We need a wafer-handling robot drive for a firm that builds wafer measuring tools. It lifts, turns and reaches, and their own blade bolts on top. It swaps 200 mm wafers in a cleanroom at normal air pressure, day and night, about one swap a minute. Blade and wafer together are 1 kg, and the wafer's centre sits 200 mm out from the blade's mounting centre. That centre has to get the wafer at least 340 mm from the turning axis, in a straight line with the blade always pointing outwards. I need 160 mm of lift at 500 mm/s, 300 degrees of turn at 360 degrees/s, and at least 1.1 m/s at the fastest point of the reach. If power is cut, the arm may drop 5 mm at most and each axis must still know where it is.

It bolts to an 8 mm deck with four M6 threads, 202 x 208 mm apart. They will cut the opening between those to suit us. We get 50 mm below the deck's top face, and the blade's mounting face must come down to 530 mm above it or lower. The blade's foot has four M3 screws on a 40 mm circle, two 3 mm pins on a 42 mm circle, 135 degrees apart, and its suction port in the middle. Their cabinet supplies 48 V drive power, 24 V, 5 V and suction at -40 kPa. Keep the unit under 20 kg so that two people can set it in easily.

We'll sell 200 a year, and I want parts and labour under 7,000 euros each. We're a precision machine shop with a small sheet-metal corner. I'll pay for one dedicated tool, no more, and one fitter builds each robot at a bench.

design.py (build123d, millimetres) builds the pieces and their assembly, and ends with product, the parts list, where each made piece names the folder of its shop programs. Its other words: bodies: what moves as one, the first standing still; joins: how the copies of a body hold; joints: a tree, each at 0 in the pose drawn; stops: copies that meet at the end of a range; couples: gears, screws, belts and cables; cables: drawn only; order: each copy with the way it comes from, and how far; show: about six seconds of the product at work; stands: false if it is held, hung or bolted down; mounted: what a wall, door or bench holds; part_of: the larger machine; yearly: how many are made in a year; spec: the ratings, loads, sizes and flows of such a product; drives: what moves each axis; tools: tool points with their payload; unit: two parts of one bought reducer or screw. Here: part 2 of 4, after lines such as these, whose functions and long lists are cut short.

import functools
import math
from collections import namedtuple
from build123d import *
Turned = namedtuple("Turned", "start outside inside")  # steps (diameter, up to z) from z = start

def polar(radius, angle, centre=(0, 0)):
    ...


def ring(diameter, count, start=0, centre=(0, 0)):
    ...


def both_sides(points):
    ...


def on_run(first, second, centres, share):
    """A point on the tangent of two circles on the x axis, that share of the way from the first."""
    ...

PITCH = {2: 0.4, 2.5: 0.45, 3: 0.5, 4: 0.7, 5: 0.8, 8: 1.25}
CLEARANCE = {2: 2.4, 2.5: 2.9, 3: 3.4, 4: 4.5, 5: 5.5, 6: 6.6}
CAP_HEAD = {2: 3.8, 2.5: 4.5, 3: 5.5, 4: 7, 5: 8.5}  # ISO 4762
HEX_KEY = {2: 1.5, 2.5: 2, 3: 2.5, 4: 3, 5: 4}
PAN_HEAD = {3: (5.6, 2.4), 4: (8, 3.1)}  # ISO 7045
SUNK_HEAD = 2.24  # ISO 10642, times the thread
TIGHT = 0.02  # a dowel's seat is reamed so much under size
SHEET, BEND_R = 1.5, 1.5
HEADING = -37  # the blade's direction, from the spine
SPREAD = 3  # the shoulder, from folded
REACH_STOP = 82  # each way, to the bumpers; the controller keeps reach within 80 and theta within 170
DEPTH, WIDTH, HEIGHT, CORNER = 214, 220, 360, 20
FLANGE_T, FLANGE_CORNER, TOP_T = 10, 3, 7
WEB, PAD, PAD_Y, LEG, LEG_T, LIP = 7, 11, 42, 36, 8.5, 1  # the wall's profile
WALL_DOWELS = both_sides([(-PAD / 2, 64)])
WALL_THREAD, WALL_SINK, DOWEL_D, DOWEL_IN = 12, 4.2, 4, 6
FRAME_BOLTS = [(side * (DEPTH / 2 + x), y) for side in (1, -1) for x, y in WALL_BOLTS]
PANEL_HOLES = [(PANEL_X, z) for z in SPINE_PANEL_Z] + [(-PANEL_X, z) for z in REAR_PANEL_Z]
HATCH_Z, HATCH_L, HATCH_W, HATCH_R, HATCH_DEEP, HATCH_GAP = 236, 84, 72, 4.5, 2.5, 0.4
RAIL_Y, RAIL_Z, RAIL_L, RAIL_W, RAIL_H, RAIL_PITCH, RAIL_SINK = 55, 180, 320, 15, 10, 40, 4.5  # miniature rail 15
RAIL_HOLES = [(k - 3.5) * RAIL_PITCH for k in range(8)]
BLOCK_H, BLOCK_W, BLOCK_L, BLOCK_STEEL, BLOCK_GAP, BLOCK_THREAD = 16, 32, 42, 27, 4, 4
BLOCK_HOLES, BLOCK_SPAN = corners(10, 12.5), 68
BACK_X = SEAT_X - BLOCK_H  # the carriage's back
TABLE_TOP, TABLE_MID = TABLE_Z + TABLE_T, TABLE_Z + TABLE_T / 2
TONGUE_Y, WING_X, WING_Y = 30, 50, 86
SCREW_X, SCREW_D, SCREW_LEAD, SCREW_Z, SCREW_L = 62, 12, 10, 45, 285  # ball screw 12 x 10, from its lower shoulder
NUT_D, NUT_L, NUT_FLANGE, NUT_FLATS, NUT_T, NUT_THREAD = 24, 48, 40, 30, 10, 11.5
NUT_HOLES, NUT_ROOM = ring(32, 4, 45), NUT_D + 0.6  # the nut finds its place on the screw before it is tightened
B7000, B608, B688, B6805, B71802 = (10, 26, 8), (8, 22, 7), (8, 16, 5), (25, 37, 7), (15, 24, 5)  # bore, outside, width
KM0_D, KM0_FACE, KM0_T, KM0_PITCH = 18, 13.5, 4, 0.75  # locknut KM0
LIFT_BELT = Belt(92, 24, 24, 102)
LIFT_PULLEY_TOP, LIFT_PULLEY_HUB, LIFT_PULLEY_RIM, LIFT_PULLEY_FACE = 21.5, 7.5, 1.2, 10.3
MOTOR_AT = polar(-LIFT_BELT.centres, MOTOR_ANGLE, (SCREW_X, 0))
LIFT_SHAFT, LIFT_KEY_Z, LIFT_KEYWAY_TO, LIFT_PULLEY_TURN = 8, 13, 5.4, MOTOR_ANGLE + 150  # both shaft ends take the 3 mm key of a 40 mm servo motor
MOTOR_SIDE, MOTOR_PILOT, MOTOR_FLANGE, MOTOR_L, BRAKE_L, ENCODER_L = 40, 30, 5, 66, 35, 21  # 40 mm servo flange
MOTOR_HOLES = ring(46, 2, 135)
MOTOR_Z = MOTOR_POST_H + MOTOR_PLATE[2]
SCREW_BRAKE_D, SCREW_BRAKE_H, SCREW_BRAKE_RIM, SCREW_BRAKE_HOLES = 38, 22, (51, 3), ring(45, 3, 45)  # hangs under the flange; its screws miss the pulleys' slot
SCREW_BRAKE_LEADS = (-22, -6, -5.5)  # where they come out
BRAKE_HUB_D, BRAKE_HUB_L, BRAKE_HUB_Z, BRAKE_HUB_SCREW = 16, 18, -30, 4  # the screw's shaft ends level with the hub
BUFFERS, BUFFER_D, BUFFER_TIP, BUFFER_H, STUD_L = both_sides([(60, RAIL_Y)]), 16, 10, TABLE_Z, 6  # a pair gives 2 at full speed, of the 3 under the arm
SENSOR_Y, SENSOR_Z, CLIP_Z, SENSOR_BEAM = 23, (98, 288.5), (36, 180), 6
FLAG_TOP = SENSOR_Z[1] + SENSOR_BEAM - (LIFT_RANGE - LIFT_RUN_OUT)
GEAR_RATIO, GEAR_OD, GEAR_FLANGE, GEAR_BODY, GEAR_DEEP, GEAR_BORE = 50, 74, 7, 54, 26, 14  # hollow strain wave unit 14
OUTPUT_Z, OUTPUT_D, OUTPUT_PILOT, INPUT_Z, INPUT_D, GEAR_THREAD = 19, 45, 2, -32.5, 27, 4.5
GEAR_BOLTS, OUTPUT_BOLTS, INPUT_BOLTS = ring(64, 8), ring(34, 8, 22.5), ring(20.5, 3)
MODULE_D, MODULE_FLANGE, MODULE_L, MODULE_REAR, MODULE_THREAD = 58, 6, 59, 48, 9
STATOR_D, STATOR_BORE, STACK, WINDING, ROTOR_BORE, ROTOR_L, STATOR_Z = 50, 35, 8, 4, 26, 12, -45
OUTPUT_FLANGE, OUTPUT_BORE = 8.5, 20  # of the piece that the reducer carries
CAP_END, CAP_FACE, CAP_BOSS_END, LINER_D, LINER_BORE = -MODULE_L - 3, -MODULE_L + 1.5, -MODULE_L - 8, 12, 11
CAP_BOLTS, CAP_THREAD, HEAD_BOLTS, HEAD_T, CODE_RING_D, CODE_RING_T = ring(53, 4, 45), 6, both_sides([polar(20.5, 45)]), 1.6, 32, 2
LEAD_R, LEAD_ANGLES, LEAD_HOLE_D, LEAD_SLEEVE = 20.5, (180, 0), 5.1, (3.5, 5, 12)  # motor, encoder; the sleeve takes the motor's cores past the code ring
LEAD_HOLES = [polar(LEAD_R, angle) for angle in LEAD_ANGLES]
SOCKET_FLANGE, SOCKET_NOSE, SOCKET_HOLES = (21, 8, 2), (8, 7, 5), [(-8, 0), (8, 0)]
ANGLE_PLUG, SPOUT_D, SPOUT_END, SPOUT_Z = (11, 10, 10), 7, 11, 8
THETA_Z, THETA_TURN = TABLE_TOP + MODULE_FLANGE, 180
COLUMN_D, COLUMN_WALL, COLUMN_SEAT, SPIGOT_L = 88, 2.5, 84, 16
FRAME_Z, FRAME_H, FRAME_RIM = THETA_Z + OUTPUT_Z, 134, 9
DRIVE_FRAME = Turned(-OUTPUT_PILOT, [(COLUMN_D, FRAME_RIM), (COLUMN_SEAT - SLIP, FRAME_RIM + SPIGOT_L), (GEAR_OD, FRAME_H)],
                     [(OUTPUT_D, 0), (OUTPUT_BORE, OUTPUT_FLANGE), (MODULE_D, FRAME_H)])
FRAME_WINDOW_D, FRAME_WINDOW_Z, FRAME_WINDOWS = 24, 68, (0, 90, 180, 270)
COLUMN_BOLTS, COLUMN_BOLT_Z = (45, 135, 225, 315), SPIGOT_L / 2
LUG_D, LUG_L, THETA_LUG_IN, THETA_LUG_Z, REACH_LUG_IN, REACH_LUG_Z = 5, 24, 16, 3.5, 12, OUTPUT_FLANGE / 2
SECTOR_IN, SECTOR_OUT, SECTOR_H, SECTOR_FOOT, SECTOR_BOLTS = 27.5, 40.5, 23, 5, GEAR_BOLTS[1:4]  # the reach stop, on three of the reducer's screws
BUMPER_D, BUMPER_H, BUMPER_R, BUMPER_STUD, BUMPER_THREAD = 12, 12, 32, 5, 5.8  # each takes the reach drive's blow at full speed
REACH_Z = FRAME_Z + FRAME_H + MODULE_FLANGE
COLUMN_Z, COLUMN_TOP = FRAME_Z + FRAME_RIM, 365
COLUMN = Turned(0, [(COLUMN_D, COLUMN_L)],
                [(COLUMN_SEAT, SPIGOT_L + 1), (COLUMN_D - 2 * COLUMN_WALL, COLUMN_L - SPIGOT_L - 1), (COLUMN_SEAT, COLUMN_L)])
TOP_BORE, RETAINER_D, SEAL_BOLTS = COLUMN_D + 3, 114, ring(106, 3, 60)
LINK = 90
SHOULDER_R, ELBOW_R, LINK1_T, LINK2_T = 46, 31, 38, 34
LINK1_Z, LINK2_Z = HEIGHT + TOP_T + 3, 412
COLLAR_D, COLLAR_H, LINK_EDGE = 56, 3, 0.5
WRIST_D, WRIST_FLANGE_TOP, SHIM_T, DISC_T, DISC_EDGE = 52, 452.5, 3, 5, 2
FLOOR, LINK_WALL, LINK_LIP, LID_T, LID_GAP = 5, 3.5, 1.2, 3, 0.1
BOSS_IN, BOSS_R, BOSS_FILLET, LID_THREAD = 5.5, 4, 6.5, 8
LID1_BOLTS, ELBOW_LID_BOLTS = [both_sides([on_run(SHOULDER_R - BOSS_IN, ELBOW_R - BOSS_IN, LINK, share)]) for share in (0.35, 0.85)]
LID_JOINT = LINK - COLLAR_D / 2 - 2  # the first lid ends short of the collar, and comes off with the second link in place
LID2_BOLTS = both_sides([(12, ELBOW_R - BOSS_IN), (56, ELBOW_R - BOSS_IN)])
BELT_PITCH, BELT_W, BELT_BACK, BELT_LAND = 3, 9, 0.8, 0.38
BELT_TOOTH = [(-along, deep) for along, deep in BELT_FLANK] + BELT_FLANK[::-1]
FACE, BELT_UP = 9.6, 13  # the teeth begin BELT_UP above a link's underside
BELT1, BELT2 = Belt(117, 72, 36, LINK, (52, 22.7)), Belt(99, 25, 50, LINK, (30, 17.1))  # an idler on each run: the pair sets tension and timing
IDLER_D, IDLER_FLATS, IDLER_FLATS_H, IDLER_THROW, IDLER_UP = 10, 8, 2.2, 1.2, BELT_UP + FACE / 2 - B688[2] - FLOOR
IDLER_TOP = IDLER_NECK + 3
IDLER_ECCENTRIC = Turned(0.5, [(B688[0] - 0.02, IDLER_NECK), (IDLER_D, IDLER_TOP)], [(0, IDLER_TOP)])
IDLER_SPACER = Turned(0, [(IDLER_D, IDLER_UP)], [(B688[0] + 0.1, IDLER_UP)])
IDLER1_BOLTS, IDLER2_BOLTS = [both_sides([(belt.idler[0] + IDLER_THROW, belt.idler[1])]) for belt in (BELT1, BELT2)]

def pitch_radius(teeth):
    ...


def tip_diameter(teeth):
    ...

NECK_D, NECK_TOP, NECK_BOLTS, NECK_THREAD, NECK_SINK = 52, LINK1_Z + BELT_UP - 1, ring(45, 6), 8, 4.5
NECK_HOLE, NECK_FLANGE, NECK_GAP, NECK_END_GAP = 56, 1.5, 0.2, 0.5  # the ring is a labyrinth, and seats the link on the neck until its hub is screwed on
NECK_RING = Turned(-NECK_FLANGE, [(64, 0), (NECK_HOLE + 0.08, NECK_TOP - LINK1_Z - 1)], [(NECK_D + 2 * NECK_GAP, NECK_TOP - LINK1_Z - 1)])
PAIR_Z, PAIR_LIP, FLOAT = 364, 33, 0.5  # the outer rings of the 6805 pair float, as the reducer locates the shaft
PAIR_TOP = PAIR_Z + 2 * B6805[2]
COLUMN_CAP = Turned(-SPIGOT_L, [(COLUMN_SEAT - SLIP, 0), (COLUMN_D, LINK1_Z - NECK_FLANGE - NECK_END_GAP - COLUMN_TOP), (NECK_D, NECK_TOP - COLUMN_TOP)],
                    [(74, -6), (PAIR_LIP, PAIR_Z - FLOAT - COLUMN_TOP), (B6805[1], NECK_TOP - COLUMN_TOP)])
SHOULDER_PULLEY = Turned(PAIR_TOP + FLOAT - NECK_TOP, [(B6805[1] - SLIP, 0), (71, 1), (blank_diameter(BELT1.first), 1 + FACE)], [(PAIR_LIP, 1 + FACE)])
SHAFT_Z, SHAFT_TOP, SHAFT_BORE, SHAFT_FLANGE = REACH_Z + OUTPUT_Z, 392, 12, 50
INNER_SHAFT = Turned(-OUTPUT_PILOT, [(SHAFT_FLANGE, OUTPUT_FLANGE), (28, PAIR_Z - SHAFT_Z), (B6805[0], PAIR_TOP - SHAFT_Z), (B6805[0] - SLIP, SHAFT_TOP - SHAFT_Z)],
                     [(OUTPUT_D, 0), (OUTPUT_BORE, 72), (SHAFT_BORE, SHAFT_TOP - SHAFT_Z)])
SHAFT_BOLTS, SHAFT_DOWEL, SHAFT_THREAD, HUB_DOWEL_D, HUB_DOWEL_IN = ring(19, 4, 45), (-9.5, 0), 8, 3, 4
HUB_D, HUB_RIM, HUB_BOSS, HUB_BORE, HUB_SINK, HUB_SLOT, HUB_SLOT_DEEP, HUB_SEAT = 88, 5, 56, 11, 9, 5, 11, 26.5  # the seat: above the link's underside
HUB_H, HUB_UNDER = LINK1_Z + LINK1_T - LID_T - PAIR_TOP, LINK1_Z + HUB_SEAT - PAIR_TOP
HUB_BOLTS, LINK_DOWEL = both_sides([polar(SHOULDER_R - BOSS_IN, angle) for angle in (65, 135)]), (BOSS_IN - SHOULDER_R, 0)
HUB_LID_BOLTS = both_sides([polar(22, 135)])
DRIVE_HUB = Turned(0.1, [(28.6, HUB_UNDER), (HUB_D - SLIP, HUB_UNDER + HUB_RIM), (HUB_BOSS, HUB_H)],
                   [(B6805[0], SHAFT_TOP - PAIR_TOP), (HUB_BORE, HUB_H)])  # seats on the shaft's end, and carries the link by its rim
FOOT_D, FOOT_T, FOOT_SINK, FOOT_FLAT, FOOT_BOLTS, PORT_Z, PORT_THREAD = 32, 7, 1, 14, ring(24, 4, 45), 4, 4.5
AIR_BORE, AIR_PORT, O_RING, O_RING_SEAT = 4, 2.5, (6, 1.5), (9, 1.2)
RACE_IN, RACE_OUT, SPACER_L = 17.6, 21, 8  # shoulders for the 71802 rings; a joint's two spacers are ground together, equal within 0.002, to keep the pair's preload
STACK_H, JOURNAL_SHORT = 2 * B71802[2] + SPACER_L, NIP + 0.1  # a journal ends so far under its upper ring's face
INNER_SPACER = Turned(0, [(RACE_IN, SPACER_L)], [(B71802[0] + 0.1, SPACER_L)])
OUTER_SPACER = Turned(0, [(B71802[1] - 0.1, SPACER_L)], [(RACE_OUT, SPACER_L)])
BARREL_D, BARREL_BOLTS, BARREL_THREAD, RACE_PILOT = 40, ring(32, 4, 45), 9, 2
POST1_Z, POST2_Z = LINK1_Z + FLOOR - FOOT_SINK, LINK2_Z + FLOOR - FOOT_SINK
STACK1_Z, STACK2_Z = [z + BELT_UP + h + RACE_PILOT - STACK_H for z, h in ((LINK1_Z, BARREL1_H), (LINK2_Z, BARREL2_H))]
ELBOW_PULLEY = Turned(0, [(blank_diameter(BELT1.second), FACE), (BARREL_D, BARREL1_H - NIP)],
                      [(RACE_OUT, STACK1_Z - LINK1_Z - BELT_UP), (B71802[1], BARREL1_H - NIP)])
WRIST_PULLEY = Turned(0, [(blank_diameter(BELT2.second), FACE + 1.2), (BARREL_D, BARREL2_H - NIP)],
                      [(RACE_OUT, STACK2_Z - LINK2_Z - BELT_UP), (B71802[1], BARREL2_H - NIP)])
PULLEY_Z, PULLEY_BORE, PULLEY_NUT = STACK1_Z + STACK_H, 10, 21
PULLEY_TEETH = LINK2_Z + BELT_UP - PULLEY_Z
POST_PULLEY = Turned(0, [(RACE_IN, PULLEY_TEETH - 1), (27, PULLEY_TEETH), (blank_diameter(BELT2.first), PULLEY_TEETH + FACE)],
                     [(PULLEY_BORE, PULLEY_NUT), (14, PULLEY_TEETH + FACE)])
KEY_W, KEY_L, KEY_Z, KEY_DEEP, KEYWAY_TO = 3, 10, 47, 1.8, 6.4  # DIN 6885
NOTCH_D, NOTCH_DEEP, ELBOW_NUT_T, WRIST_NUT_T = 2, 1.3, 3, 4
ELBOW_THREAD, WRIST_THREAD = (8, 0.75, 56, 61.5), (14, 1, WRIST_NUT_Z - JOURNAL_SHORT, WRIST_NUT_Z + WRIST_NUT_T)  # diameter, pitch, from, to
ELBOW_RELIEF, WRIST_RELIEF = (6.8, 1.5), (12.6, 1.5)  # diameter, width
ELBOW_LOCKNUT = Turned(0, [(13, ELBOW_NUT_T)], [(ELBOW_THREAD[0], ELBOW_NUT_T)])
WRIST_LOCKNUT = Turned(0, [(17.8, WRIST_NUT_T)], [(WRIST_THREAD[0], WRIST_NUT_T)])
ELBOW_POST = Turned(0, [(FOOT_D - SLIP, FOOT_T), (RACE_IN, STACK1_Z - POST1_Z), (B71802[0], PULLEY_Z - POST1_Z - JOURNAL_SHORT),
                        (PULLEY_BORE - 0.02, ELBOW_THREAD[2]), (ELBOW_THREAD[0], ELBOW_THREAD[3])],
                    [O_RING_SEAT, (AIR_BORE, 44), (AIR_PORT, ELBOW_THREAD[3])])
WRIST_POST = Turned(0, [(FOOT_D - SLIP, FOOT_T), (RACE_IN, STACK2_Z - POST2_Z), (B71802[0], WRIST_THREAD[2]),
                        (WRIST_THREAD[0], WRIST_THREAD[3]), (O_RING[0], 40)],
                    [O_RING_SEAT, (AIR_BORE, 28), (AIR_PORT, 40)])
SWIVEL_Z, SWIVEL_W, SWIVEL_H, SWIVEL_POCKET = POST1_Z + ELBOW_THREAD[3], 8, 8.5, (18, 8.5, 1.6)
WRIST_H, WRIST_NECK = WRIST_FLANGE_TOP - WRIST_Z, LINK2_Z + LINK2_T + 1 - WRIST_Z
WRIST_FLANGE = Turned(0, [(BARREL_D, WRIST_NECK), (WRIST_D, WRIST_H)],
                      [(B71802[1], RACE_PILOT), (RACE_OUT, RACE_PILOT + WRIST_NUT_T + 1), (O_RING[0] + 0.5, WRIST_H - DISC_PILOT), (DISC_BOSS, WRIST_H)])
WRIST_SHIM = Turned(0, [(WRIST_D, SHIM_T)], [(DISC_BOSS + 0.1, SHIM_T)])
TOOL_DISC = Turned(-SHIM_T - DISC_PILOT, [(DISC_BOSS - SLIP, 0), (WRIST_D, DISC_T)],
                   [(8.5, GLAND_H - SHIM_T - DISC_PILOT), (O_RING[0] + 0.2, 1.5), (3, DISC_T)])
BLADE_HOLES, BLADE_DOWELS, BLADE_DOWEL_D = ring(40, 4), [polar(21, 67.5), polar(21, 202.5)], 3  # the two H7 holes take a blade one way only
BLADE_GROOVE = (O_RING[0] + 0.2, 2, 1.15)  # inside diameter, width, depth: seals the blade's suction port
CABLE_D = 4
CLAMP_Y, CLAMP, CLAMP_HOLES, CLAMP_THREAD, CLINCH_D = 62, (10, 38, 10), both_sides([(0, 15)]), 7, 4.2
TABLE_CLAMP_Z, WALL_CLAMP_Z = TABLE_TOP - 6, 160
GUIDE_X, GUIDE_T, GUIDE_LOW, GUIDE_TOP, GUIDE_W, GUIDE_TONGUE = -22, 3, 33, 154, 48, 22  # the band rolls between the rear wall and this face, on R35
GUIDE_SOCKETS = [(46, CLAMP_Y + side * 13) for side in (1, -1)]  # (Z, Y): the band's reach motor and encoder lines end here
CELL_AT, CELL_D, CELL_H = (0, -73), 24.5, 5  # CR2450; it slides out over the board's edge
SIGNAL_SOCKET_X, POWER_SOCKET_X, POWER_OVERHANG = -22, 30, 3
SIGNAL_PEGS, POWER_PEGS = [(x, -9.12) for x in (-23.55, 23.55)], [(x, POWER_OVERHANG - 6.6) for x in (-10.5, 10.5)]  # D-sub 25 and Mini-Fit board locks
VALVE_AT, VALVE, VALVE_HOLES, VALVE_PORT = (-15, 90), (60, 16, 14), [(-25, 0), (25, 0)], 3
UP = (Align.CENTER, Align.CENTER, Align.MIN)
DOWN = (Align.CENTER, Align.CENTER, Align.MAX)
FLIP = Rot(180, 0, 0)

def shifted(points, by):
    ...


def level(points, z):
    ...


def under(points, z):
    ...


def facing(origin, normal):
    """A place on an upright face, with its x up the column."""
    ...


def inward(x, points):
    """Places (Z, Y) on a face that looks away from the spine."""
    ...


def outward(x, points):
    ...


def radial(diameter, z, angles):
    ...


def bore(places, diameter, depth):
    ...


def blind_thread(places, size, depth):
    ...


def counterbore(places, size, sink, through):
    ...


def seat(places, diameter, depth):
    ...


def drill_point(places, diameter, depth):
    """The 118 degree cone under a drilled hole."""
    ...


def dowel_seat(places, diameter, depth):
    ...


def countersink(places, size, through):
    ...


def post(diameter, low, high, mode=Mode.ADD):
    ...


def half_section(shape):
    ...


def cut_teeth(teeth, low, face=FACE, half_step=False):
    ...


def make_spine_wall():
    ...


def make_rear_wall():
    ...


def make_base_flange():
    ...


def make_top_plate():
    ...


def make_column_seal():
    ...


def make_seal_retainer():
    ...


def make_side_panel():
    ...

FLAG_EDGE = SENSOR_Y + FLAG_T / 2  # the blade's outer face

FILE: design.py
FRAME_WALL = (COLUMN_SEAT - MODULE_D) / 2 + 3  # a radial hole's depth, until it is clear in the bore


def make_drive_frame():
    with BuildPart() as frame:
        revolve(half_section(DRIVE_FRAME), Axis.Z)
        bore(level(OUTPUT_BOLTS, OUTPUT_FLANGE), CLEARANCE[3], OUTPUT_FLANGE)
        blind_thread(level(GEAR_BOLTS, FRAME_H), 3, MODULE_THREAD)
        bore(radial(COLUMN_SEAT, FRAME_RIM + COLUMN_BOLT_Z, COLUMN_BOLTS), 4, FRAME_WALL)
        bore(radial(GEAR_OD, FRAME_WINDOW_Z, FRAME_WINDOWS), FRAME_WINDOW_D, FRAME_WALL)  # to reach the plugs and lay the coil
        dowel_seat(radial(COLUMN_D, THETA_LUG_Z, [0]), LUG_D, THETA_LUG_IN)
    return frame.part


def make_column():
    with BuildPart() as column:
        revolve(half_section(COLUMN), Axis.Z)
        bore(radial(COLUMN_D, COLUMN_BOLT_Z, COLUMN_BOLTS), CLEARANCE[4], 2 * COLUMN_WALL)
    return column.part


def make_column_cap():
    with BuildPart() as cap:
        revolve(half_section(COLUMN_CAP), Axis.Z)
        blind_thread(level(NECK_BOLTS, NECK_TOP - COLUMN_TOP), 3, NECK_THREAD)
    return cap.part


def make_inner_shaft():
    top = SHAFT_TOP - SHAFT_Z
    with BuildPart() as shaft:
        revolve(half_section(INNER_SHAFT), Axis.Z)
        drill_point([FLIP], *INNER_SHAFT.inside[1])  # leads the suction tube in
        bore(level(OUTPUT_BOLTS, OUTPUT_FLANGE), CLEARANCE[3], OUTPUT_FLANGE)
        blind_thread(level(SHAFT_BOLTS, top), 3, SHAFT_THREAD)
        bore(level([SHAFT_DOWEL], top), HUB_DOWEL_D - TIGHT, HUB_DOWEL_IN)
        dowel_seat(radial(SHAFT_FLANGE, REACH_LUG_Z, [0]), LUG_D, REACH_LUG_IN)
    return shaft.part


SECTOR_END = LUG_D / 2 + BUMPER_H  # each end face lies so far behind the lug's axis at its stop
SECTOR_TURNS = [Rot(0, 0, side * (REACH_STOP - 90)) for side in (1, -1)]
BUMPERS = [turn * facing((side * BUMPER_R, SECTOR_END, OUTPUT_Z + REACH_LUG_Z - GEAR_FLANGE), (0, -1, 0)) for turn, side in zip(SECTOR_TURNS, (1, -1))]


def reach_stop_outline():
    with BuildSketch() as outline:
        with Locations(*[turn * Pos(0, SECTOR_END) for turn in SECTOR_TURNS]):
            Rectangle(2 * SECTOR_OUT, SECTOR_OUT, align=(Align.CENTER, Align.MIN))
        Circle(SECTOR_OUT, mode=Mode.INTERSECT)
        Circle(SECTOR_IN, mode=Mode.SUBTRACT)
    return outline.sketch


def make_reach_stop():
    with BuildPart() as sector:
        extrude(reach_stop_outline(), amount=SECTOR_H)
        counterbore(level(SECTOR_BOLTS, SECTOR_H), 3, SECTOR_H - SECTOR_FOOT, SECTOR_H)
        blind_thread(BUMPERS, 3, BUMPER_THREAD)
    return sector.part


# ---- Arm
def make_shoulder_pulley():
    with BuildPart() as pulley:
        revolve(half_section(SHOULDER_PULLEY), Axis.Z)
        cut_teeth(BELT1.first, 1)
        counterbore(level(NECK_BOLTS, 1 + FACE), 3, NECK_SINK, 1 + FACE)
    return pulley.part


def make_drive_hub():
    web = HUB_H - (SHAFT_TOP - PAIR_TOP)
    with BuildPart() as hub:
        revolve(half_section(DRIVE_HUB), Axis.Z)
        counterbore(level(SHAFT_BOLTS, HUB_H), 3, HUB_SINK, web)
        bore(level([SHAFT_DOWEL], HUB_H), HUB_DOWEL_D, web)
        bore(level(HUB_BOLTS, HUB_UNDER + HUB_RIM), CLEARANCE[3], HUB_RIM)
        bore(level([LINK_DOWEL], HUB_UNDER + HUB_RIM), HUB_DOWEL_D, HUB_RIM)
        bore(level(HUB_LID_BOLTS, HUB_H), 3, HUB_H - HUB_UNDER)
        with Locations((0, 0, HUB_H)):  # the suction tube leaves here
            Box(HUB_D, HUB_SLOT, HUB_SLOT_DEEP, align=(Align.MIN, Align.CENTER, Align.MAX), mode=Mode.SUBTRACT)
    return hub.part


def make_neck_ring():
    with BuildPart() as collar:
        revolve(half_section(NECK_RING), Axis.Z)
    return collar.part


def link_outline(root, inset=0):
    """Two arcs on the x axis and their tangents."""
    first, second = root - inset, ELBOW_R - inset
    (x0, y0), (x1, y1) = on_run(first, second, LINK, 0), on_run(first, second, LINK, 1)
    with BuildSketch() as outline:
        with BuildLine():
            ThreePointArc((x0, y0), (-first, 0), (x0, -y0))
            Line((x0, -y0), (x1, -y1))
            ThreePointArc((x1, -y1), (LINK + second, 0), (x1, y1))
            Line((x1, y1), (x0, y0))
        make_face()
    return outline.sketch


def link_cavity(root, bolts):
    with BuildSketch() as cavity:
        add(link_outline(root, LINK_WALL))
        with Locations(*bolts):
            Circle(BOSS_R, mode=Mode.SUBTRACT)
        fillet([v for v in cavity.vertices() if any(abs(math.dist((v.X, v.Y), b) - BOSS_R) < 0.01 for b in bolts)], BOSS_FILLET)
    return cavity.sketch


def make_link_tray(root, thick, bolts, idler_bolts, bosses=()):
    with BuildPart() as tray:
        extrude(link_outline(root), amount=thick)
        chamfer(tray.edges().filter_by(Plane.XY), LINK_EDGE)
        extrude(Pos(0, 0, thick) * link_outline(root, LINK_LIP), amount=-LID_T, mode=Mode.SUBTRACT)
        extrude(Pos(0, 0, FLOOR) * link_cavity(root, [*bolts, *bosses]), amount=thick, mode=Mode.SUBTRACT)
        blind_thread(level(bolts, thick - LID_T), 3, LID_THREAD)
        bore([Pos(LINK, 0, FLOOR)], FOOT_D, FOOT_SINK)
        countersink(under(shifted(FOOT_BOLTS, (LINK, 0)), 0), 3, FLOOR)
        bore(under(idler_bolts, 0), 3, FLOOR)
    return tray.part


def make_first_link():
    with BuildPart() as link:
        add(make_link_tray(SHOULDER_R, LINK1_T, LID1_BOLTS + ELBOW_LID_BOLTS, IDLER1_BOLTS, HUB_BOLTS + [LINK_DOWEL]))
        post(HUB_D, HUB_SEAT, LINK1_T, Mode.SUBTRACT)
        blind_thread(level(HUB_BOLTS, HUB_SEAT), 3, LID_THREAD)
        bore(level([LINK_DOWEL], HUB_SEAT), HUB_DOWEL_D - TIGHT, HUB_DOWEL_IN)
        post(NECK_HOLE, 0, FLOOR, Mode.SUBTRACT)
    return link.part


def make_second_link():
    with BuildPart() as link:
        add(make_link_tray(ELBOW_R, LINK2_T, LID2_BOLTS, IDLER2_BOLTS))
        post(COLLAR_D, -COLLAR_H, 0)
        seat(under([(0, 0)], -COLLAR_H), B71802[1], RACE_PILOT)  # centres on the upper bearing and clamps it
        post(RACE_OUT, -COLLAR_H, FLOOR, Mode.SUBTRACT)
        bore(level(BARREL_BOLTS, FLOOR), CLEARANCE[3], FLOOR + COLLAR_H)
    return link.part


def lid_outline(root, side=0):
    """A link's whole lid, or the part of it on the shoulder's (-1) or the elbow's side (1) of the joint."""
    with BuildSketch() as outline:
        add(link_outline(root, LINK_LIP + LID_GAP))
        if side:
            with Locations((LID_JOINT + side * (LID_GAP + LINK), 0)):
                Rectangle(2 * LINK, 2 * LINK, mode=Mode.INTERSECT)
    return outline.sketch


def make_lid(outline, bolts):
    with BuildPart() as lid:
        extrude(outline, amount=LID_T)
        countersink(level(bolts, LID_T), 3, LID_T)
    return lid.part


def make_first_lid():
    return make_lid(lid_outline(SHOULDER_R, -1), LID1_BOLTS + HUB_LID_BOLTS)


def make_elbow_lid():
    with BuildPart() as lid:
        add(make_lid(lid_outline(SHOULDER_R, 1), ELBOW_LID_BOLTS))
        bore([Pos(LINK, 0, LID_T)], BARREL_D + 1, LID_T)
    return lid.part


def swivel_pocket():
    with BuildSketch() as pocket:
        SlotOverall(*SWIVEL_POCKET[:2])
    return pocket.sketch


def make_second_lid():
    with BuildPart() as lid:
        add(make_lid(lid_outline(ELBOW_R), LID2_BOLTS))
        bore([Pos(LINK, 0, LID_T)], BARREL_D + 1, LID_T)
        extrude(swivel_pocket(), amount=SWIVEL_POCKET[2], mode=Mode.SUBTRACT)  # turns the rotary elbow with the link
    return lid.part


PORT = facing((-FOOT_FLAT, 0, PORT_Z), (-1, 0, 0))


def make_post(shape, thread, relief):
    with BuildPart() as pin:
        revolve(half_section(shape), Axis.Z)
        with BuildSketch(Plane.XY.offset(thread[2])):
            Circle(thread[0])
            Circle(relief[0] / 2, mode=Mode.SUBTRACT)
        extrude(amount=relief[1], mode=Mode.SUBTRACT)
        with Locations((-FOOT_FLAT, 0, 0)):
            Box(FOOT_D, FOOT_D, FOOT_T, align=(Align.MAX, Align.CENTER, Align.MIN), mode=Mode.SUBTRACT)
        bore([PORT], AIR_PORT, FOOT_FLAT)
        bore([PORT], 3, PORT_THREAD)
        bore(level(FOOT_BOLTS, FOOT_T), 3, FOOT_T)
    return pin.part


KEY_SEAT = facing((KEY_DEEP - PULLEY_BORE / 2, 0, KEY_Z), (-1, 0, 0))


def key_seat(place):
    with BuildSketch(Plane(place)) as outline:
        SlotOverall(KEY_L, KEY_W)
    extrude(outline.sketch, amount=KEY_W, mode=Mode.SUBTRACT)


def make_elbow_post():
    with BuildPart() as pin:
        add(make_post(ELBOW_POST, ELBOW_THREAD, ELBOW_RELIEF))
        key_seat(KEY_SEAT)
        bore([Pos(0, 0, ELBOW_THREAD[3])], 3, PORT_THREAD)
    return pin.part


def make_wrist_post():
    return make_post(WRIST_POST, WRIST_THREAD, WRIST_RELIEF)


def make_barrel_pulley(shape, teeth, half_step):
    with BuildPart() as pulley:
        revolve(half_section(shape), Axis.Z)
        cut_teeth(teeth, 0, half_step=half_step)
        blind_thread(level(BARREL_BOLTS, shape.outside[-1][1]), 3, BARREL_THREAD)
    return pulley.part


def make_elbow_pulley():
    return make_barrel_pulley(ELBOW_PULLEY, BELT1.second, half_step=True)


def make_wrist_pulley():
    return make_barrel_pulley(WRIST_PULLEY, BELT2.second, half_step=False)


def make_post_pulley():
    with BuildPart() as pulley:
        revolve(half_section(POST_PULLEY), Axis.Z)
        cut_teeth(BELT2.first, PULLEY_TEETH)
        Box(KEYWAY_TO, KEY_W, PULLEY_NUT, align=(Align.MAX, Align.CENTER, Align.MIN), mode=Mode.SUBTRACT)
    return pulley.part


def make_inner_spacer():
    with BuildPart() as spacer:
        revolve(half_section(INNER_SPACER), Axis.Z)
    return spacer.part


def make_outer_spacer():
    with BuildPart() as spacer:
        revolve(half_section(OUTER_SPACER), Axis.Z)
    return spacer.part


def make_locknut(shape):
    (outside, thick), = shape.outside
    with BuildPart() as nut:
        revolve(half_section(shape), Axis.Z)
        bore(level(ring(outside, 2), thick), NOTCH_D, NOTCH_DEEP)  # for a pin socket
    return nut.part


def make_elbow_locknut():
    return make_locknut(ELBOW_LOCKNUT)


def make_wrist_locknut():
    return make_locknut(WRIST_LOCKNUT)


def make_idler_eccentric():
    with BuildPart() as pin:
        revolve(half_section(IDLER_ECCENTRIC), Axis.Z)
        with Locations(*both_sides([(0, (IDLER_FLATS + IDLER_D) / 2)])):  # spanner flats
            with Locations((0, 0, IDLER_TOP)):
                Box(IDLER_D, IDLER_D, IDLER_FLATS_H, align=DOWN, mode=Mode.SUBTRACT)
        bore([Pos(IDLER_THROW, 0, IDLER_TOP)], CLEARANCE[3], IDLER_TOP)
    return pin.part


def make_idler_spacer():
    with BuildPart() as spacer:
        revolve(half_section(IDLER_SPACER), Axis.Z)
    return spacer.part


def make_wrist_flange():
    with BuildPart() as flange:
        revolve(half_section(WRIST_FLANGE), Axis.Z)
        bore(level(BARREL_BOLTS, WRIST_H), CLEARANCE[3], WRIST_H)
    return flange.part


def make_wrist_shim():
    with BuildPart() as shim:
        revolve(half_section(WRIST_SHIM), Axis.Z)
        bore(level(BARREL_BOLTS, SHIM_T), CLEARANCE[3], SHIM_T)
    return shim.part


def make_tool_disc():
    with BuildPart() as disc:
        revolve(half_section(TOOL_DISC), Axis.Z)
        with BuildSketch(Plane.XZ):
            Polygon((WRIST_D / 2, DISC_T - DISC_EDGE), (WRIST_D / 2, DISC_T), (WRIST_D / 2 - DISC_EDGE, DISC_T), align=None)
        revolve(axis=Axis.Z, mode=Mode.SUBTRACT)
        countersink(level(BARREL_BOLTS, DISC_T), 3, DISC_T)
        bore(level(BLADE_HOLES, DISC_T), 3, DISC_T)  # for the blade
        bore(level(BLADE_DOWELS, DISC_T), BLADE_DOWEL_D, DISC_T)
        with BuildSketch(Plane.XY.offset(DISC_T)):
            Circle(BLADE_GROOVE[0] / 2 + BLADE_GROOVE[1])
            Circle(BLADE_GROOVE[0] / 2, mode=Mode.SUBTRACT)
        extrude(amount=-BLADE_GROOVE[2], mode=Mode.SUBTRACT)
    return disc.part


# ---- Bought parts
def hexagon(flats, low, high, mode=Mode.ADD):
    with BuildSketch(Plane.XY.offset(low)) as outline:
        RegularPolygon(flats / 2, 6, major_radius=False)
    extrude(outline.sketch, amount=high - low, mode=mode)


@functools.cache
def make_cap_screw(size, length):
    with BuildPart() as screw:
        post(CAP_HEAD[size], 0, size)
        post(size, -length, 0)
        hexagon(HEX_KEY[size], 0.45 * size, size, Mode.SUBTRACT)
    return screw.part


@functools.cache
def make_sunk_screw(size, length):
    with BuildPart() as screw:
        Cone(0, SUNK_HEAD * size / 2, SUNK_HEAD * size / 2, align=DOWN)
        post(size, -length, 0)
        hexagon(HEX_KEY[size] - 0.5, -0.44 * size, 0, Mode.SUBTRACT)
    return screw.part


@functools.cache
def make_pan_screw(size, length):
    head, high = PAN_HEAD[size]
    with BuildPart() as screw:
        post(head, 0, high)
        fillet(screw.edges().sort_by(Axis.Z)[-1], 0.6 * high)
        post(size, -length, 0)
        with Locations(Pos(0, 0, high), Pos(0, 0, high) * Rot(0, 0, 90)):
            Box(size, size / 4, 0.6 * high, align=DOWN, mode=Mode.SUBTRACT)
    return screw.part


def make_button_screw():
    with BuildPart() as screw:  # ISO 7380 M4 x 8
        post(7.6, 0, 2.2)
        fillet(screw.edges().sort_by(Axis.Z)[-1], 1.8)
        post(4, -8, 0)
        hexagon(2.5, 0.9, 2.2, Mode.SUBTRACT)
    return screw.part


def make_dowel(diameter, length):
    with BuildPart() as dowel:
        post(diameter, 0, length)
        chamfer(dowel.edges().filter_by(GeomType.CIRCLE), diameter / 10)
    return dowel.part


def make_standoff(size, length):
    flats, stud, undercut = CAP_HEAD[size], 2 * size, 1.5 * PITCH[size]
    with BuildPart() as standoff:
        post(1.18 * flats, 0, length)
        chamfer(standoff.edges().filter_by(GeomType.CIRCLE), 0.08 * flats)
        with BuildSketch():
            RegularPolygon(flats / 2, 6, major_radius=False, rotation=30)
        extrude(amount=length, mode=Mode.INTERSECT)
        post(size, length - stud, length, Mode.SUBTRACT)
        post(size - 1.3 * PITCH[size], -undercut, 0)
        post(size, -stud, -undercut)
        chamfer(standoff.edges().group_by(Axis.Z)[0], 0.6 * PITCH[size])
    return standoff.part


def make_ring(inside, outside, width):
    with BuildPart() as band:
        revolve(half_section(Turned(0, [(outside, width)], [(inside, width)])), Axis.Z)
    return band.part


def race(bearing):
    return bearing[0] + 0.32 * (bearing[1] - bearing[0])


@functools.cache
def make_inner_ring(bearing):
    return make_ring(bearing[0], race(bearing), bearing[2])


@functools.cache
def make_outer_ring(bearing):
    return make_ring(race(bearing) + 0.5, bearing[1], bearing[2])


def make_thrust_locknut():
    with BuildPart() as nut:
        post(KM0_D, 0, KM0_T)
        chamfer(nut.edges().sort_by(Axis.Z)[0], (KM0_D - KM0_FACE) / 2)
        post(B7000[0], 0, KM0_T, Mode.SUBTRACT)
        with PolarLocations(KM0_D / 2, 4):
            Box(4, 3, KM0_T, align=UP, mode=Mode.SUBTRACT)
    return nut.part


def make_clinch_nut():
    with BuildPart() as nut:
        post(6.3, 0, 1.5)
        post(CLINCH_D, -0.9, 0)
        post(3, -0.9, 1.5, Mode.SUBTRACT)
    return nut.part


def make_circlip():
    with BuildPart() as clip:  # DIN 471, 8 x 0.8
        post(11, 0, 0.8)
        post(7.6, 0, 0.8, Mode.SUBTRACT)
        Box(11, 1.5, 0.8, align=(Align.MIN, Align.CENTER, Align.MIN), mode=Mode.SUBTRACT)
    return clip.part


def make_o_ring():
    with BuildPart() as seal:
        Torus(sum(O_RING) / 2, O_RING[1] / 2)
    return seal.part


def make_key():
    with BuildPart() as key:
        with BuildSketch():
            SlotOverall(KEY_L, KEY_W)
        extrude(amount=KEY_W)
    return key.part


def make_sticker(size):
    with BuildPart() as sticker:
        with BuildSketch():
            RectangleRounded(*size[:2], 1.5)
        extrude(amount=size[2])
    return sticker.part


def rail_section(play):
    edge, waist = RAIL_W / 2 + play, RAIL_W / 2 - 1.2 + play
    half = [(edge, -play), (edge, 4.5), (waist, 5.8), (waist, 6.8), (edge, 8), (edge, RAIL_H + play)]
    with BuildSketch(Plane.YZ) as outline:
        Polygon(*half, *[(-y, z) for y, z in half[::-1]], align=None)
    return outline.sketch


def make_rail():
    with BuildPart() as rail:
        extrude(rail_section(0), amount=RAIL_L / 2, both=True)
        counterbore(level([(x, 0) for x in RAIL_HOLES], RAIL_H), 3, RAIL_SINK, RAIL_H)
    return rail.part


def make_rail_block():
    with BuildPart() as block:
        with Locations((0, 0, BLOCK_GAP)):
            Box(BLOCK_STEEL, BLOCK_W, BLOCK_H - BLOCK_GAP, align=UP)
            Box(BLOCK_L, BLOCK_W - 1, BLOCK_H - BLOCK_GAP - 0.6, align=UP)  # end caps
        extrude(rail_section(0.15), amount=BLOCK_L / 2, both=True, mode=Mode.SUBTRACT)
        bore(level(BLOCK_HOLES, BLOCK_H), 3, BLOCK_THREAD)
    return block.part


JOURNAL = SCREW_Z - LIFT_PULLEY_TOP
LIFT_KEY_SEAT = Rot(0, 0, LIFT_PULLEY_TURN) * facing((KEY_DEEP - LIFT_SHAFT / 2, 0, LIFT_KEY_Z), (-1, 0, 0))
BRAKE_KEY_SEAT = Pos(0, 0, BRAKE_HUB_Z + 12 - LIFT_KEY_Z) * LIFT_KEY_SEAT


def make_ball_screw():
    with BuildPart() as screw:
        post(SCREW_D, 0, SCREW_L)
        post(B7000[0], -JOURNAL, 0)
        post(LIFT_SHAFT, BRAKE_HUB_Z - SCREW_Z, -JOURNAL)
        for place in (LIFT_KEY_SEAT, BRAKE_KEY_SEAT):
            key_seat(Pos(0, 0, -SCREW_Z) * place)
        post(B608[0], SCREW_L, SCREW_L + B608[2])
        post(7.6, SCREW_L + B608[2], SCREW_L + B608[2] + 0.9)  # circlip groove
        post(B608[0], SCREW_L + B608[2] + 0.9, SCREW_L + 10)
    return screw.part

def make_ball_nut():
    with BuildPart() as nut:
        post(NUT_FLANGE, 0, NUT_T)
        Box(NUT_FLATS, NUT_FLANGE, NUT_T, align=UP, mode=Mode.INTERSECT)
        post(NUT_D, NUT_T - NUT_L, 0)
        chamfer(nut.edges().sort_by(Axis.Z)[0], 0.8)
        bore([Pos(0, 0, NUT_T)], SCREW_D, NUT_L)
        bore(level(NUT_HOLES, NUT_T), CLEARANCE[4], NUT_T)
    return nut.part


def motor_section(low, high):
    with BuildSketch(Plane.XY.offset(low)) as outline:
        Rectangle(MOTOR_SIDE, MOTOR_SIDE)
        chamfer(outline.vertices(), 13.5)
    extrude(outline.sketch, amount=high - low)


def make_lift_motor():
    with BuildPart() as case:
        with BuildSketch():
            RectangleRounded(MOTOR_SIDE, MOTOR_SIDE, 3)
        extrude(amount=MOTOR_FLANGE)
        motor_section(MOTOR_FLANGE, MOTOR_L)
        post(MOTOR_PILOT, -2.5, 0)
        with Locations((-MOTOR_SIDE / 2, 0, MOTOR_L - 12)):  # keyed power plug
            Box(9, 12, 16, align=(Align.MAX, Align.CENTER, Align.CENTER))
        post(8.1, -2.5, 10, Mode.SUBTRACT)
        post(21, 10, MOTOR_L, Mode.SUBTRACT)
        bore(level(MOTOR_HOLES, MOTOR_FLANGE), CLEARANCE[4], MOTOR_FLANGE)
    return case.part


def make_lift_rotor():
    with BuildPart() as rotor:
        post(LIFT_SHAFT, -25, MOTOR_L + BRAKE_L - 1)
        key_seat(Pos(0, 0, -MOTOR_Z) * LIFT_KEY_SEAT)
        post(20, 10.2, MOTOR_L - 0.2)
    return rotor.part


def make_lift_brake():
    with BuildPart() as brake:
        motor_section(0, BRAKE_L)
        with Locations((-MOTOR_SIDE / 2, 0, BRAKE_L / 2)):
            Box(9, 10, 10, align=(Align.MAX, Align.CENTER, Align.CENTER))
        post(8.1, 0, BRAKE_L, Mode.SUBTRACT)
    return brake.part


def make_lift_encoder():
    with BuildPart() as cap:
        motor_section(0, ENCODER_L)
        chamfer(cap.edges().group_by(Axis.Z)[-1], 2)
        with Locations((-MOTOR_SIDE / 2, 0, ENCODER_L / 2)):
            Box(9, 12, 10, align=(Align.MAX, Align.CENTER, Align.CENTER))
    return cap.part


SET_SCREWS = (0, 90)


def make_lift_pulley():
    teeth = LIFT_PULLEY_HUB + LIFT_PULLEY_RIM
    top = teeth + LIFT_PULLEY_FACE + LIFT_PULLEY_RIM
    with BuildPart() as pulley:
        post(16, 0, LIFT_PULLEY_HUB)
        post(tip_diameter(LIFT_BELT.first), teeth, top)
        post(26, LIFT_PULLEY_HUB, teeth)
        post(26, top - LIFT_PULLEY_RIM, top)
        post(LIFT_SHAFT, 0, top, Mode.SUBTRACT)
        Box(LIFT_KEYWAY_TO, KEY_W, top, align=(Align.MAX, Align.CENTER, Align.MIN), mode=Mode.SUBTRACT)
        cut_teeth(LIFT_BELT.first, teeth, LIFT_PULLEY_FACE)
        bore(radial(16, LIFT_PULLEY_HUB / 2, SET_SCREWS), 4, 8)
    return pulley.part


def make_set_screw():
    with BuildPart() as screw:  # ISO 4026 M4 x 4
        post(4, -4, 0)
        hexagon(2, -2, 0, Mode.SUBTRACT)
    return screw.part


def make_screw_brake():
    """Its mounting face is at z = 0, and it hangs from there."""
    rim, thick = SCREW_BRAKE_RIM
    with BuildPart() as brake:
        post(SCREW_BRAKE_D, -SCREW_BRAKE_H, 0)
        post(rim, -thick, 0)
        with Locations((*SCREW_BRAKE_LEADS[:2], -thick)):
            Box(8, 6, 5, align=(Align.MIN, Align.CENTER, Align.MAX))
        post(BRAKE_HUB_D + 0.6, -SCREW_BRAKE_H, 0, Mode.SUBTRACT)
        bore(level(SCREW_BRAKE_HOLES, 0), CLEARANCE[3], thick)
    return brake.part


def make_brake_hub():
    with BuildPart() as hub:
        post(BRAKE_HUB_D, 0, BRAKE_HUB_L)
        post(LIFT_SHAFT, 0, BRAKE_HUB_L, Mode.SUBTRACT)
        Box(LIFT_KEYWAY_TO, KEY_W, BRAKE_HUB_L, align=(Align.MAX, Align.CENTER, Align.MIN), mode=Mode.SUBTRACT)
        bore(radial(BRAKE_HUB_D, BRAKE_HUB_SCREW, SET_SCREWS), 4, BRAKE_HUB_D / 2)
    return hub.part


def belt_course(belt):
    """Where half of the pitch line runs on and off each wheel: centre, radius (negative on the belt's back) and the normal's angle."""
    idlers = [(*belt.idler, -B688[1] / 2 - BELT_BACK)] if belt.idler else []
    wheels = [(0, 0, pitch_radius(belt.first)), *idlers, (belt.centres, 0, pitch_radius(belt.second))]
    runs = [math.atan2(y1 - y0, x1 - x0) + math.acos((r0 - r1) / math.hypot(x1 - x0, y1 - y0)) for (x0, y0, r0), (x1, y1, r1) in zip(wheels, wheels[1:])]
    normals = [180, *map(math.degrees, runs), 0]
    stations = [(*wheel, normal) for k, wheel in enumerate(wheels) for normal in normals[k:k + 2]]
    return list(zip(stations, stations[1:]))


def on_stretch(stretch, share, out):
    x, y, radius, normal = [a + share * (b - a) for a, b in zip(*stretch)]
    return polar(radius + out, normal, (x, y))


def belt_point(belt, along, out):
    """A point of the loop, clockwise from the back of the first pulley, so far outside the pitch line."""
    course = belt_course(belt)
    lengths = [a[2] * math.radians(a[3] - b[3]) or math.dist(on_stretch((a, b), 0, 0), on_stretch((a, b), 1, 0)) for a, b in course]
    half = sum(lengths)
    s = (along / (belt.teeth * BELT_PITCH) * 2 * half + half) % (2 * half) - half
    k = sum(abs(s) > sum(lengths[:j]) for j in range(1, len(course)))
    x, y = on_stretch(course[k], (abs(s) - sum(lengths[:k])) / lengths[k], out)
    return x, y if s >= 0 else -y


def belt_tooth(belt, along):
    (x, y), (under_x, under_y) = [belt_point(belt, along, -BELT_LAND - deep) for deep in (0, 1)]
    down_x, down_y = under_x - x, under_y - y
    return [(x + deep * down_x - ahead * down_y, y + deep * down_y + ahead * down_x) for ahead, deep in BELT_TOOTH]


def make_belt(belt, turned=0):
    """turned: degrees by which the first pulley stands clockwise from a groove at its back."""
    shift = math.radians(turned) * pitch_radius(belt.first)
    with BuildPart() as loop:
        with BuildSketch():
            with BuildLine():
                for k, stretch in enumerate(belt_course(belt)):
                    start, middle, end = [on_stretch(stretch, share, BELT_BACK) for share in (0, 0.5, 1)]
                    if k % 2:
                        Line(start, end)
                    else:
                        ThreePointArc(start, middle, end)
                mirror(about=Plane.XZ)
            make_face()
            Polygon(*[corner for k in range(belt.teeth) for corner in belt_tooth(belt, k * BELT_PITCH + shift)][::-1], align=None, mode=Mode.SUBTRACT)
        extrude(amount=BELT_W / 2, both=True)
    return loop.part


def make_buffer():
    head = BUFFER_H - BUFFER_TIP - 3
    with BuildPart() as buffer:
        hexagon(10, 0, head)
        post(BUFFER_D, head, BUFFER_H)
        post(4, -STUD_L, 0)
    return buffer.part


def make_bumper():
    with BuildPart() as bumper:
        post(BUMPER_D, 0, BUMPER_H)
        post(3, -BUMPER_STUD, 0)
    return bumper.part


def make_limit_sensor():
    with BuildPart() as sensor:
        with Locations((-4, 0, 0)):
            Box(SENSOR_BEAM + 7, 13, 2, align=(Align.MIN, Align.CENTER, Align.MIN))
        with Locations((SENSOR_BEAM, 0, 0)):
            Box(5.6, 13, 16, align=UP)
        with Locations((SENSOR_BEAM, 0, 6)):
            Box(6, 5, 10, align=UP, mode=Mode.SUBTRACT)
        bore([Pos(0, 0, 2)], CLEARANCE[3], 2)
    return sensor.part


CLIP_OFFSET = 9.5


def make_cable_clip():
    with BuildPart() as clip:
        with BuildSketch(Plane.YZ):
            with Locations((-4, 0)):
                Rectangle(CLIP_OFFSET + 4, 2, align=Align.MIN)
            with Locations((CLIP_OFFSET, 3.5)):
                SlotOverall(10, 7)
                SlotOverall(7, 3.5, mode=Mode.SUBTRACT)
        extrude(amount=4, both=True)
        bore([Pos(0, 0, 2)], CLEARANCE[3], 2)
    return clip.part


def make_reducer_housing():
    with BuildPart() as case:
        post(GEAR_BODY, -GEAR_DEEP, OUTPUT_Z - OUTPUT_PILOT - 1)
        chamfer(case.edges().filter_by(GeomType.CIRCLE), 0.8)
        post(GEAR_OD, 0, GEAR_FLANGE)
        bore(level(GEAR_BOLTS, GEAR_FLANGE), CLEARANCE[3], GEAR_FLANGE)
        post(OUTPUT_D + 0.9, 2, OUTPUT_Z, Mode.SUBTRACT)
        post(18.9, -GEAR_DEEP, 2, Mode.SUBTRACT)
    return case.part


def make_reducer_output():
    with BuildPart() as output:
        revolve(half_section(Turned(2.3, [(OUTPUT_D, OUTPUT_Z)], [(18.9, OUTPUT_Z)])), Axis.Z)
        bore(level(OUTPUT_BOLTS, OUTPUT_Z), 3, GEAR_THREAD)
    return output.part


def make_reducer_input():
    with BuildPart() as shaft:
        revolve(half_section(Turned(INPUT_Z, [(INPUT_D, -GEAR_DEEP - 0.4), (18, OUTPUT_Z + 1)], [(GEAR_BORE, OUTPUT_Z + 1)])), Axis.Z)
        bore(under(INPUT_BOLTS, INPUT_Z), 3, GEAR_THREAD)
    return shaft.part


def make_stator():
    with BuildPart() as stack:
        post(STATOR_D, 0, STACK)
        post(STATOR_BORE, 0, STACK, Mode.SUBTRACT)
        with PolarLocations(STATOR_BORE / 2, 18):  # slot mouths
            Box(2.4, 1.2, STACK, align=UP, mode=Mode.SUBTRACT)
    return stack.part


def make_winding():
    with BuildPart() as coils:
        post(STATOR_D - 3.2, 0, WINDING)
        post(STATOR_BORE + 2.6, 0, WINDING, Mode.SUBTRACT)
        chamfer(coils.edges().filter_by(GeomType.CIRCLE).group_by(Axis.Z)[-1], 1.2)
        with Locations((0, 0, 1)):
            with PolarLocations(21, 18, start_angle=10):  # between the coils
                Box(8, 0.8, WINDING, align=UP, mode=Mode.SUBTRACT)
    return coils.part


def make_rotor():
    with BuildPart() as rotor:
        post(STATOR_BORE - 1.2, 0, ROTOR_L)
        post(ROTOR_BORE, 0, ROTOR_L, Mode.SUBTRACT)
        with PolarLocations(STATOR_BORE / 2, 20):  # between the magnets
            Box(4, 0.5, ROTOR_L, align=UP, mode=Mode.SUBTRACT)
    return rotor.part


def make_code_ring():
    with BuildPart() as disc:
        revolve(half_section(Turned(-CODE_RING_T, [(CODE_RING_D, 1)], [(GEAR_BORE, 0), (ROTOR_BORE, 1)])), Axis.Z)
        bore(level(INPUT_BOLTS, 0), CLEARANCE[3], CODE_RING_T)
    return disc.part


def make_read_head():
    with BuildPart() as head:
        with BuildSketch():
            Circle(23.5)
            Circle(14, mode=Mode.SUBTRACT)
            with Locations((5, 0)):
                Rectangle(25, 50, align=(Align.MIN, Align.CENTER), mode=Mode.INTERSECT)
        extrude(amount=HEAD_T)
        with Locations((CODE_RING_D / 2 - 0.4, 0, HEAD_T)):  # the sensor, under the ring's magnetic track
            Box(3, 6, 1.9, align=UP)
        bore(level(HEAD_BOLTS, HEAD_T), CLEARANCE[2], HEAD_T)
    return head.part


def make_flange_socket():
    with BuildPart() as socket:
        Box(*SOCKET_FLANGE, align=UP)
        with Locations((0, 0, SOCKET_FLANGE[2])):
            Box(*SOCKET_NOSE, align=UP)
        bore(level(SOCKET_HOLES, SOCKET_FLANGE[2]), CLEARANCE[2], SOCKET_FLANGE[2])
    return socket.part


def make_angle_plug():
    with BuildPart() as plug:
        with Locations((0, 0, SOCKET_FLANGE[2])):
            Box(*ANGLE_PLUG, align=UP)
        with Locations(*radial(0, SPOUT_Z, [0])):  # grips the cable's jacket
            Cylinder(SPOUT_D / 2, SPOUT_END, align=UP)
        with Locations((0, 0, SOCKET_FLANGE[2])):
            Box(*SOCKET_NOSE, align=UP, mode=Mode.SUBTRACT)
        bore(radial(2 * SPOUT_END, SPOUT_Z, [0]), CABLE_D, SPOUT_END / 2)
    return plug.part


def make_barb():
    with BuildPart() as barb:
        hexagon(4.5, 0, 3)
        post(3, -3, 8)
        post(1.5, -3, 8, Mode.SUBTRACT)
    return barb.part


SWIVEL_PORT = 3.8


def make_swivel_stem():
    with BuildPart() as stem:
        post(3, -3, 0)
        post(6, 0, 1)
        post(3.95, 1, SWIVEL_H - 1.5)
        post(5.5, SWIVEL_H - 1.5, SWIVEL_H)
        hexagon(2, SWIVEL_H - 1.4, SWIVEL_H, Mode.SUBTRACT)
        post(1.5, -3, SWIVEL_PORT + 1, Mode.SUBTRACT)
        bore(radial(4, SWIVEL_PORT, (0, 90, 180, 270)), 1.2, 2)
    return stem.part


def make_swivel_body():
    with BuildPart() as body:
        with Locations((0, 0, 1.1)):
            Box(SWIVEL_W, SWIVEL_W, SWIVEL_H - 1.1, align=UP)
        with Locations(*radial(SWIVEL_W, SWIVEL_PORT, [0])):
            Cylinder(1.5, 6, align=UP)
        post(4, 0, SWIVEL_H, Mode.SUBTRACT)
        post(5.5, SWIVEL_PORT - 0.8, SWIVEL_PORT + 0.8, Mode.SUBTRACT)
        post(5.7, SWIVEL_H - 1.6, SWIVEL_H, Mode.SUBTRACT)
        bore(radial(20, SWIVEL_PORT, [0]), 1.5, 10)
    return body.part


def make_valve():
    length, _, high = VALVE
    with BuildPart() as valve:
        Box(*VALVE, align=UP)
        with Locations((7, 0, high)):  # coil
            Box(24, 10, 13, align=UP)
        with Locations((-13, 0, high)):  # pressure switch
            Box(12, 14, 9, align=UP)
        outlet = radial(length + 10, high / 2, [180])
        with Locations(*outlet):
            Cylinder(4, 5, align=DOWN)
        bore(outlet, CABLE_D, 6)
        post(VALVE_PORT, 0, high / 2, Mode.SUBTRACT)
        bore(level(VALVE_HOLES, high), CLEARANCE[3], high)
    return valve.part


def make_socket(size):
    with BuildPart() as socket:
        Box(size[0], size[1], 0.7 * size[2], align=UP)
        with Locations((0, 0, 2)):
            Box(size[0] - 1.6, size[1] - 1.6, size[2], align=UP, mode=Mode.SUBTRACT)
            Box(size[0] / 2, 2, size[2], align=(Align.MIN, Align.CENTER, Align.MIN), mode=Mode.SUBTRACT)  # key
    return socket.part


def make_plug(size):
    with BuildPart() as plug:
        with Locations((0, 0, 2)):
            Box(size[0] - 1.6, size[1] - 1.6, size[2] - 2, align=UP)
            Box(size[0] / 2, 1.8, size[2] - 2, align=(Align.MIN, Align.CENTER, Align.MIN))
    return plug.part


def make_backup_cell():
    with BuildPart() as cell:
        post(CELL_D, 0, CELL_H)
        fillet(cell.edges().filter_by(GeomType.CIRCLE), 0.4)
    return cell.part


def make_cell_holder():
    strip = 0.25
    with BuildPart() as holder:  # a sprung bridge that presses the cell onto the board's pad
        Box(CELL_D + 0.9, 13, CELL_H + strip, align=UP)
        Box(CELL_D + 11, 5, strip, align=UP)
        Box(CELL_D + 0.9 - 2 * strip, 13, CELL_H, align=UP, mode=Mode.SUBTRACT)
    return holder.part


def make_signal_socket():
    with BuildPart() as socket:  # D-sub 25, right-angled; its flange lies at the board's edge
        Box(53, 12.5, 12.5, align=(Align.CENTER, Align.MAX, Align.MIN))
        with BuildSketch(Plane.XZ):
            with Locations((0, 6.25)):
                RectangleRounded(39.5, 8.8, 2.5)
                RectangleRounded(38.5, 7.8, 2, mode=Mode.SUBTRACT)
            with Locations((-23.5, 6.25), (23.5, 6.25)):
                RegularPolygon(2.7, 6)
        extrude(amount=-6)
        with Locations(*SIGNAL_PEGS):
            Cylinder(1.5, 3.5, align=DOWN)
    return socket.part


def make_power_socket():
    with BuildPart() as socket:  # Mini-Fit, 2 x 6, right-angled
        with Locations((0, POWER_OVERHANG, 0)):
            Box(26.4, 12.8, 10, align=(Align.CENTER, Align.MAX, Align.MIN))
        with Locations((0, POWER_OVERHANG - 2, 10)):
            Box(3.4, 3, 1.4, align=UP)  # catch
        with BuildSketch(Plane.XZ.offset(-POWER_OVERHANG)):
            with Locations((0, 5)):
                with GridLocations(4.2, 4.2, 6, 2):
                    Rectangle(3.6, 3.6)
        extrude(amount=9, mode=Mode.SUBTRACT)
        with Locations(*POWER_PEGS):
            Cylinder(1.4, 3.5, align=DOWN)
    return socket.part


# ---- Places
BASE = Pos(0, 0, DEPTH / 2) * Rot(0, -90, 0)
TURRET = BASE * Rot(0, 0, HEADING)
SHOULDER = TURRET * Rot(0, 0, SPREAD - 90)
ELBOW_POST_AT = SHOULDER * Pos(LINK, 0, 0)
ELBOW = ELBOW_POST_AT * Rot(0, 0, 180 - 2 * SPREAD)
WRIST_POST_AT = ELBOW * Pos(LINK, 0, 0)
WRIST = WRIST_POST_AT * Rot(0, 0, SPREAD - 90)
SCREW = BASE * Pos(SCREW_X, 0, 0)
MOTOR = BASE * Pos(*MOTOR_AT, 0)
MODULES = [BASE * Pos(0, 0, THETA_Z) * Rot(0, 0, THETA_TURN), TURRET * Pos(0, 0, REACH_Z)]
OUTPUTS = [TURRET * Pos(0, 0, THETA_Z), SHOULDER * Pos(0, 0, REACH_Z)]
WALLS = [BASE * Rot(0, 0, turn) * Pos(DEPTH / 2, 0, 0) for turn in (0, 180)]
PANELS = [BASE * Location(Plane.XZ.offset(y)) for y in (WIDTH / 2 - SHEET, -WIDTH / 2)]
RAIL_PLATES = [BASE * p for p in inward(BACK_X, both_sides([(TABLE_MID, RAIL_Y)]))]
LIFT_PULLEYS = [p * Pos(0, 0, LIFT_PULLEY_TOP) * Rot(0, 0, LIFT_PULLEY_TURN) * FLIP for p in (SCREW, MOTOR)]
BRAKE_HUB_AT = SCREW * Pos(0, 0, BRAKE_HUB_Z) * Rot(0, 0, LIFT_PULLEY_TURN)
SENSORS = [BASE * p * Rot(0, 0, turn) for p, turn in zip(inward(DEPTH / 2 - WEB, [(z, SENSOR_Y) for z in SENSOR_Z]), (180, 0))]
CLIPS = [BASE * p for p in inward(DEPTH / 2 - WEB, [(z, SENSOR_Y) for z in CLIP_Z])]
CLAMPS = [BASE * inward(GUIDE_X, [(TABLE_CLAMP_Z, CLAMP_Y)])[0], BASE * outward(PAD - DEPTH / 2, [(WALL_CLAMP_Z, CLAMP_Y)])[0]]
FLAG = BASE * Location(Plane((BACK_X, FLAG_EDGE, FLAG_TOP), x_dir=(0, -1, 0), z_dir=(1, 0, 0)))
GUIDE = BASE * Location(Plane((GUIDE_X, WING_Y + GUIDE_T, TABLE_TOP), x_dir=(0, -1, 0), z_dir=(1, 0, 0)))
SECTOR = MODULES[1] * Pos(0, 0, GEAR_FLANGE)
# Theta's, reach's and the band guide's; theta's plugs point at the band, and reach's both the way the coil winds.
MOTOR_SOCKETS, ENCODER_SOCKETS = [[module * Pos(*hole, CAP_END) * Rot(0, 0, turn) * FLIP for module, turn in zip(MODULES, (90 - THETA_TURN, angle + 90))] + [BASE * place]
                                  for hole, angle, place in zip(LEAD_HOLES, LEAD_ANGLES, inward(GUIDE_X, GUIDE_SOCKETS))]
HATCH = BASE * outward(DEPTH / 2 - HATCH_DEEP, [(HATCH_Z, 0)])[0]
POSTS = [ELBOW_POST_AT * Pos(0, 0, POST1_Z), WRIST_POST_AT * Pos(0, 0, POST2_Z)]
STACKS = [ELBOW_POST_AT * Pos(0, 0, STACK1_Z), WRIST_POST_AT * Pos(0, 0, STACK2_Z)]
ARM_BEARINGS = [p * Pos(0, 0, z) for p in STACKS for z in (0, STACK_H - B71802[2])]
SHOULDER_BEARINGS = [BASE * Pos(0, 0, PAIR_Z + k * B6805[2]) for k in range(2)]
THRUST_BEARINGS = [SCREW * Pos(0, 0, SCREW_Z - k * B7000[2]) for k in (2, 1)]
IDLERS = [link * p for link, belt, z in ((SHOULDER, BELT1, LINK1_Z), (ELBOW, BELT2, LINK2_Z)) for p in level(both_sides([belt.idler]), z + FLOOR)]
IDLER_BEARINGS = [Pos(0, 0, IDLER_UP + k * B688[2]) for k in range(2)]


def up(z):
    return Pos(0, 0, z)


def each(frames, places, part):
    """A copy at every place of every frame."""
    return [frame * place * part for frame in (frames if isinstance(frames, list) else [frames]) for place in places]


if __name__ == "__main__":
    assembly = Compound(children=[
        BASE * make_base_flange(),  # Base flange-1
        WALLS[0] * make_spine_wall(),  # Spine wall-1
        WALLS[1] * make_rear_wall(),  # Rear wall-1
        BASE * up(HEIGHT) * make_top_plate(),  # Top plate-1
        *each(WALLS, level(WALL_DOWELS, DOWEL_IN - 10) + level(WALL_DOWELS, HEIGHT - DOWEL_IN), make_dowel(DOWEL_D, 10)),  # Wall dowel
        *each(BASE, under(FRAME_BOLTS, WALL_SINK - FLANGE_T), make_cap_screw(4, 16)),  # Flange screw
        *each(BASE, level(FRAME_BOLTS, HEIGHT + TOP_T - WALL_SINK), make_cap_screw(4, 12)),  # Top screw
        BASE * up(HEIGHT) * make_column_seal(),  # Column seal-1
        BASE * up(HEIGHT - SHEET) * make_seal_retainer(),  # Seal retainer-1
        *each(BASE, under(SEAL_BOLTS, HEIGHT - SHEET), make_cap_screw(3, 6)),  # Seal screw
        *each(PANELS, [Pos()], make_side_panel()),  # Side panel
        *each(PANELS[0], level(PANEL_HOLES, SHEET), make_pan_screw(4, 8)),  # Panel screw
        *each(PANELS[1], under(PANEL_HOLES, 0), make_pan_screw(4, 8)),  # Panel screw
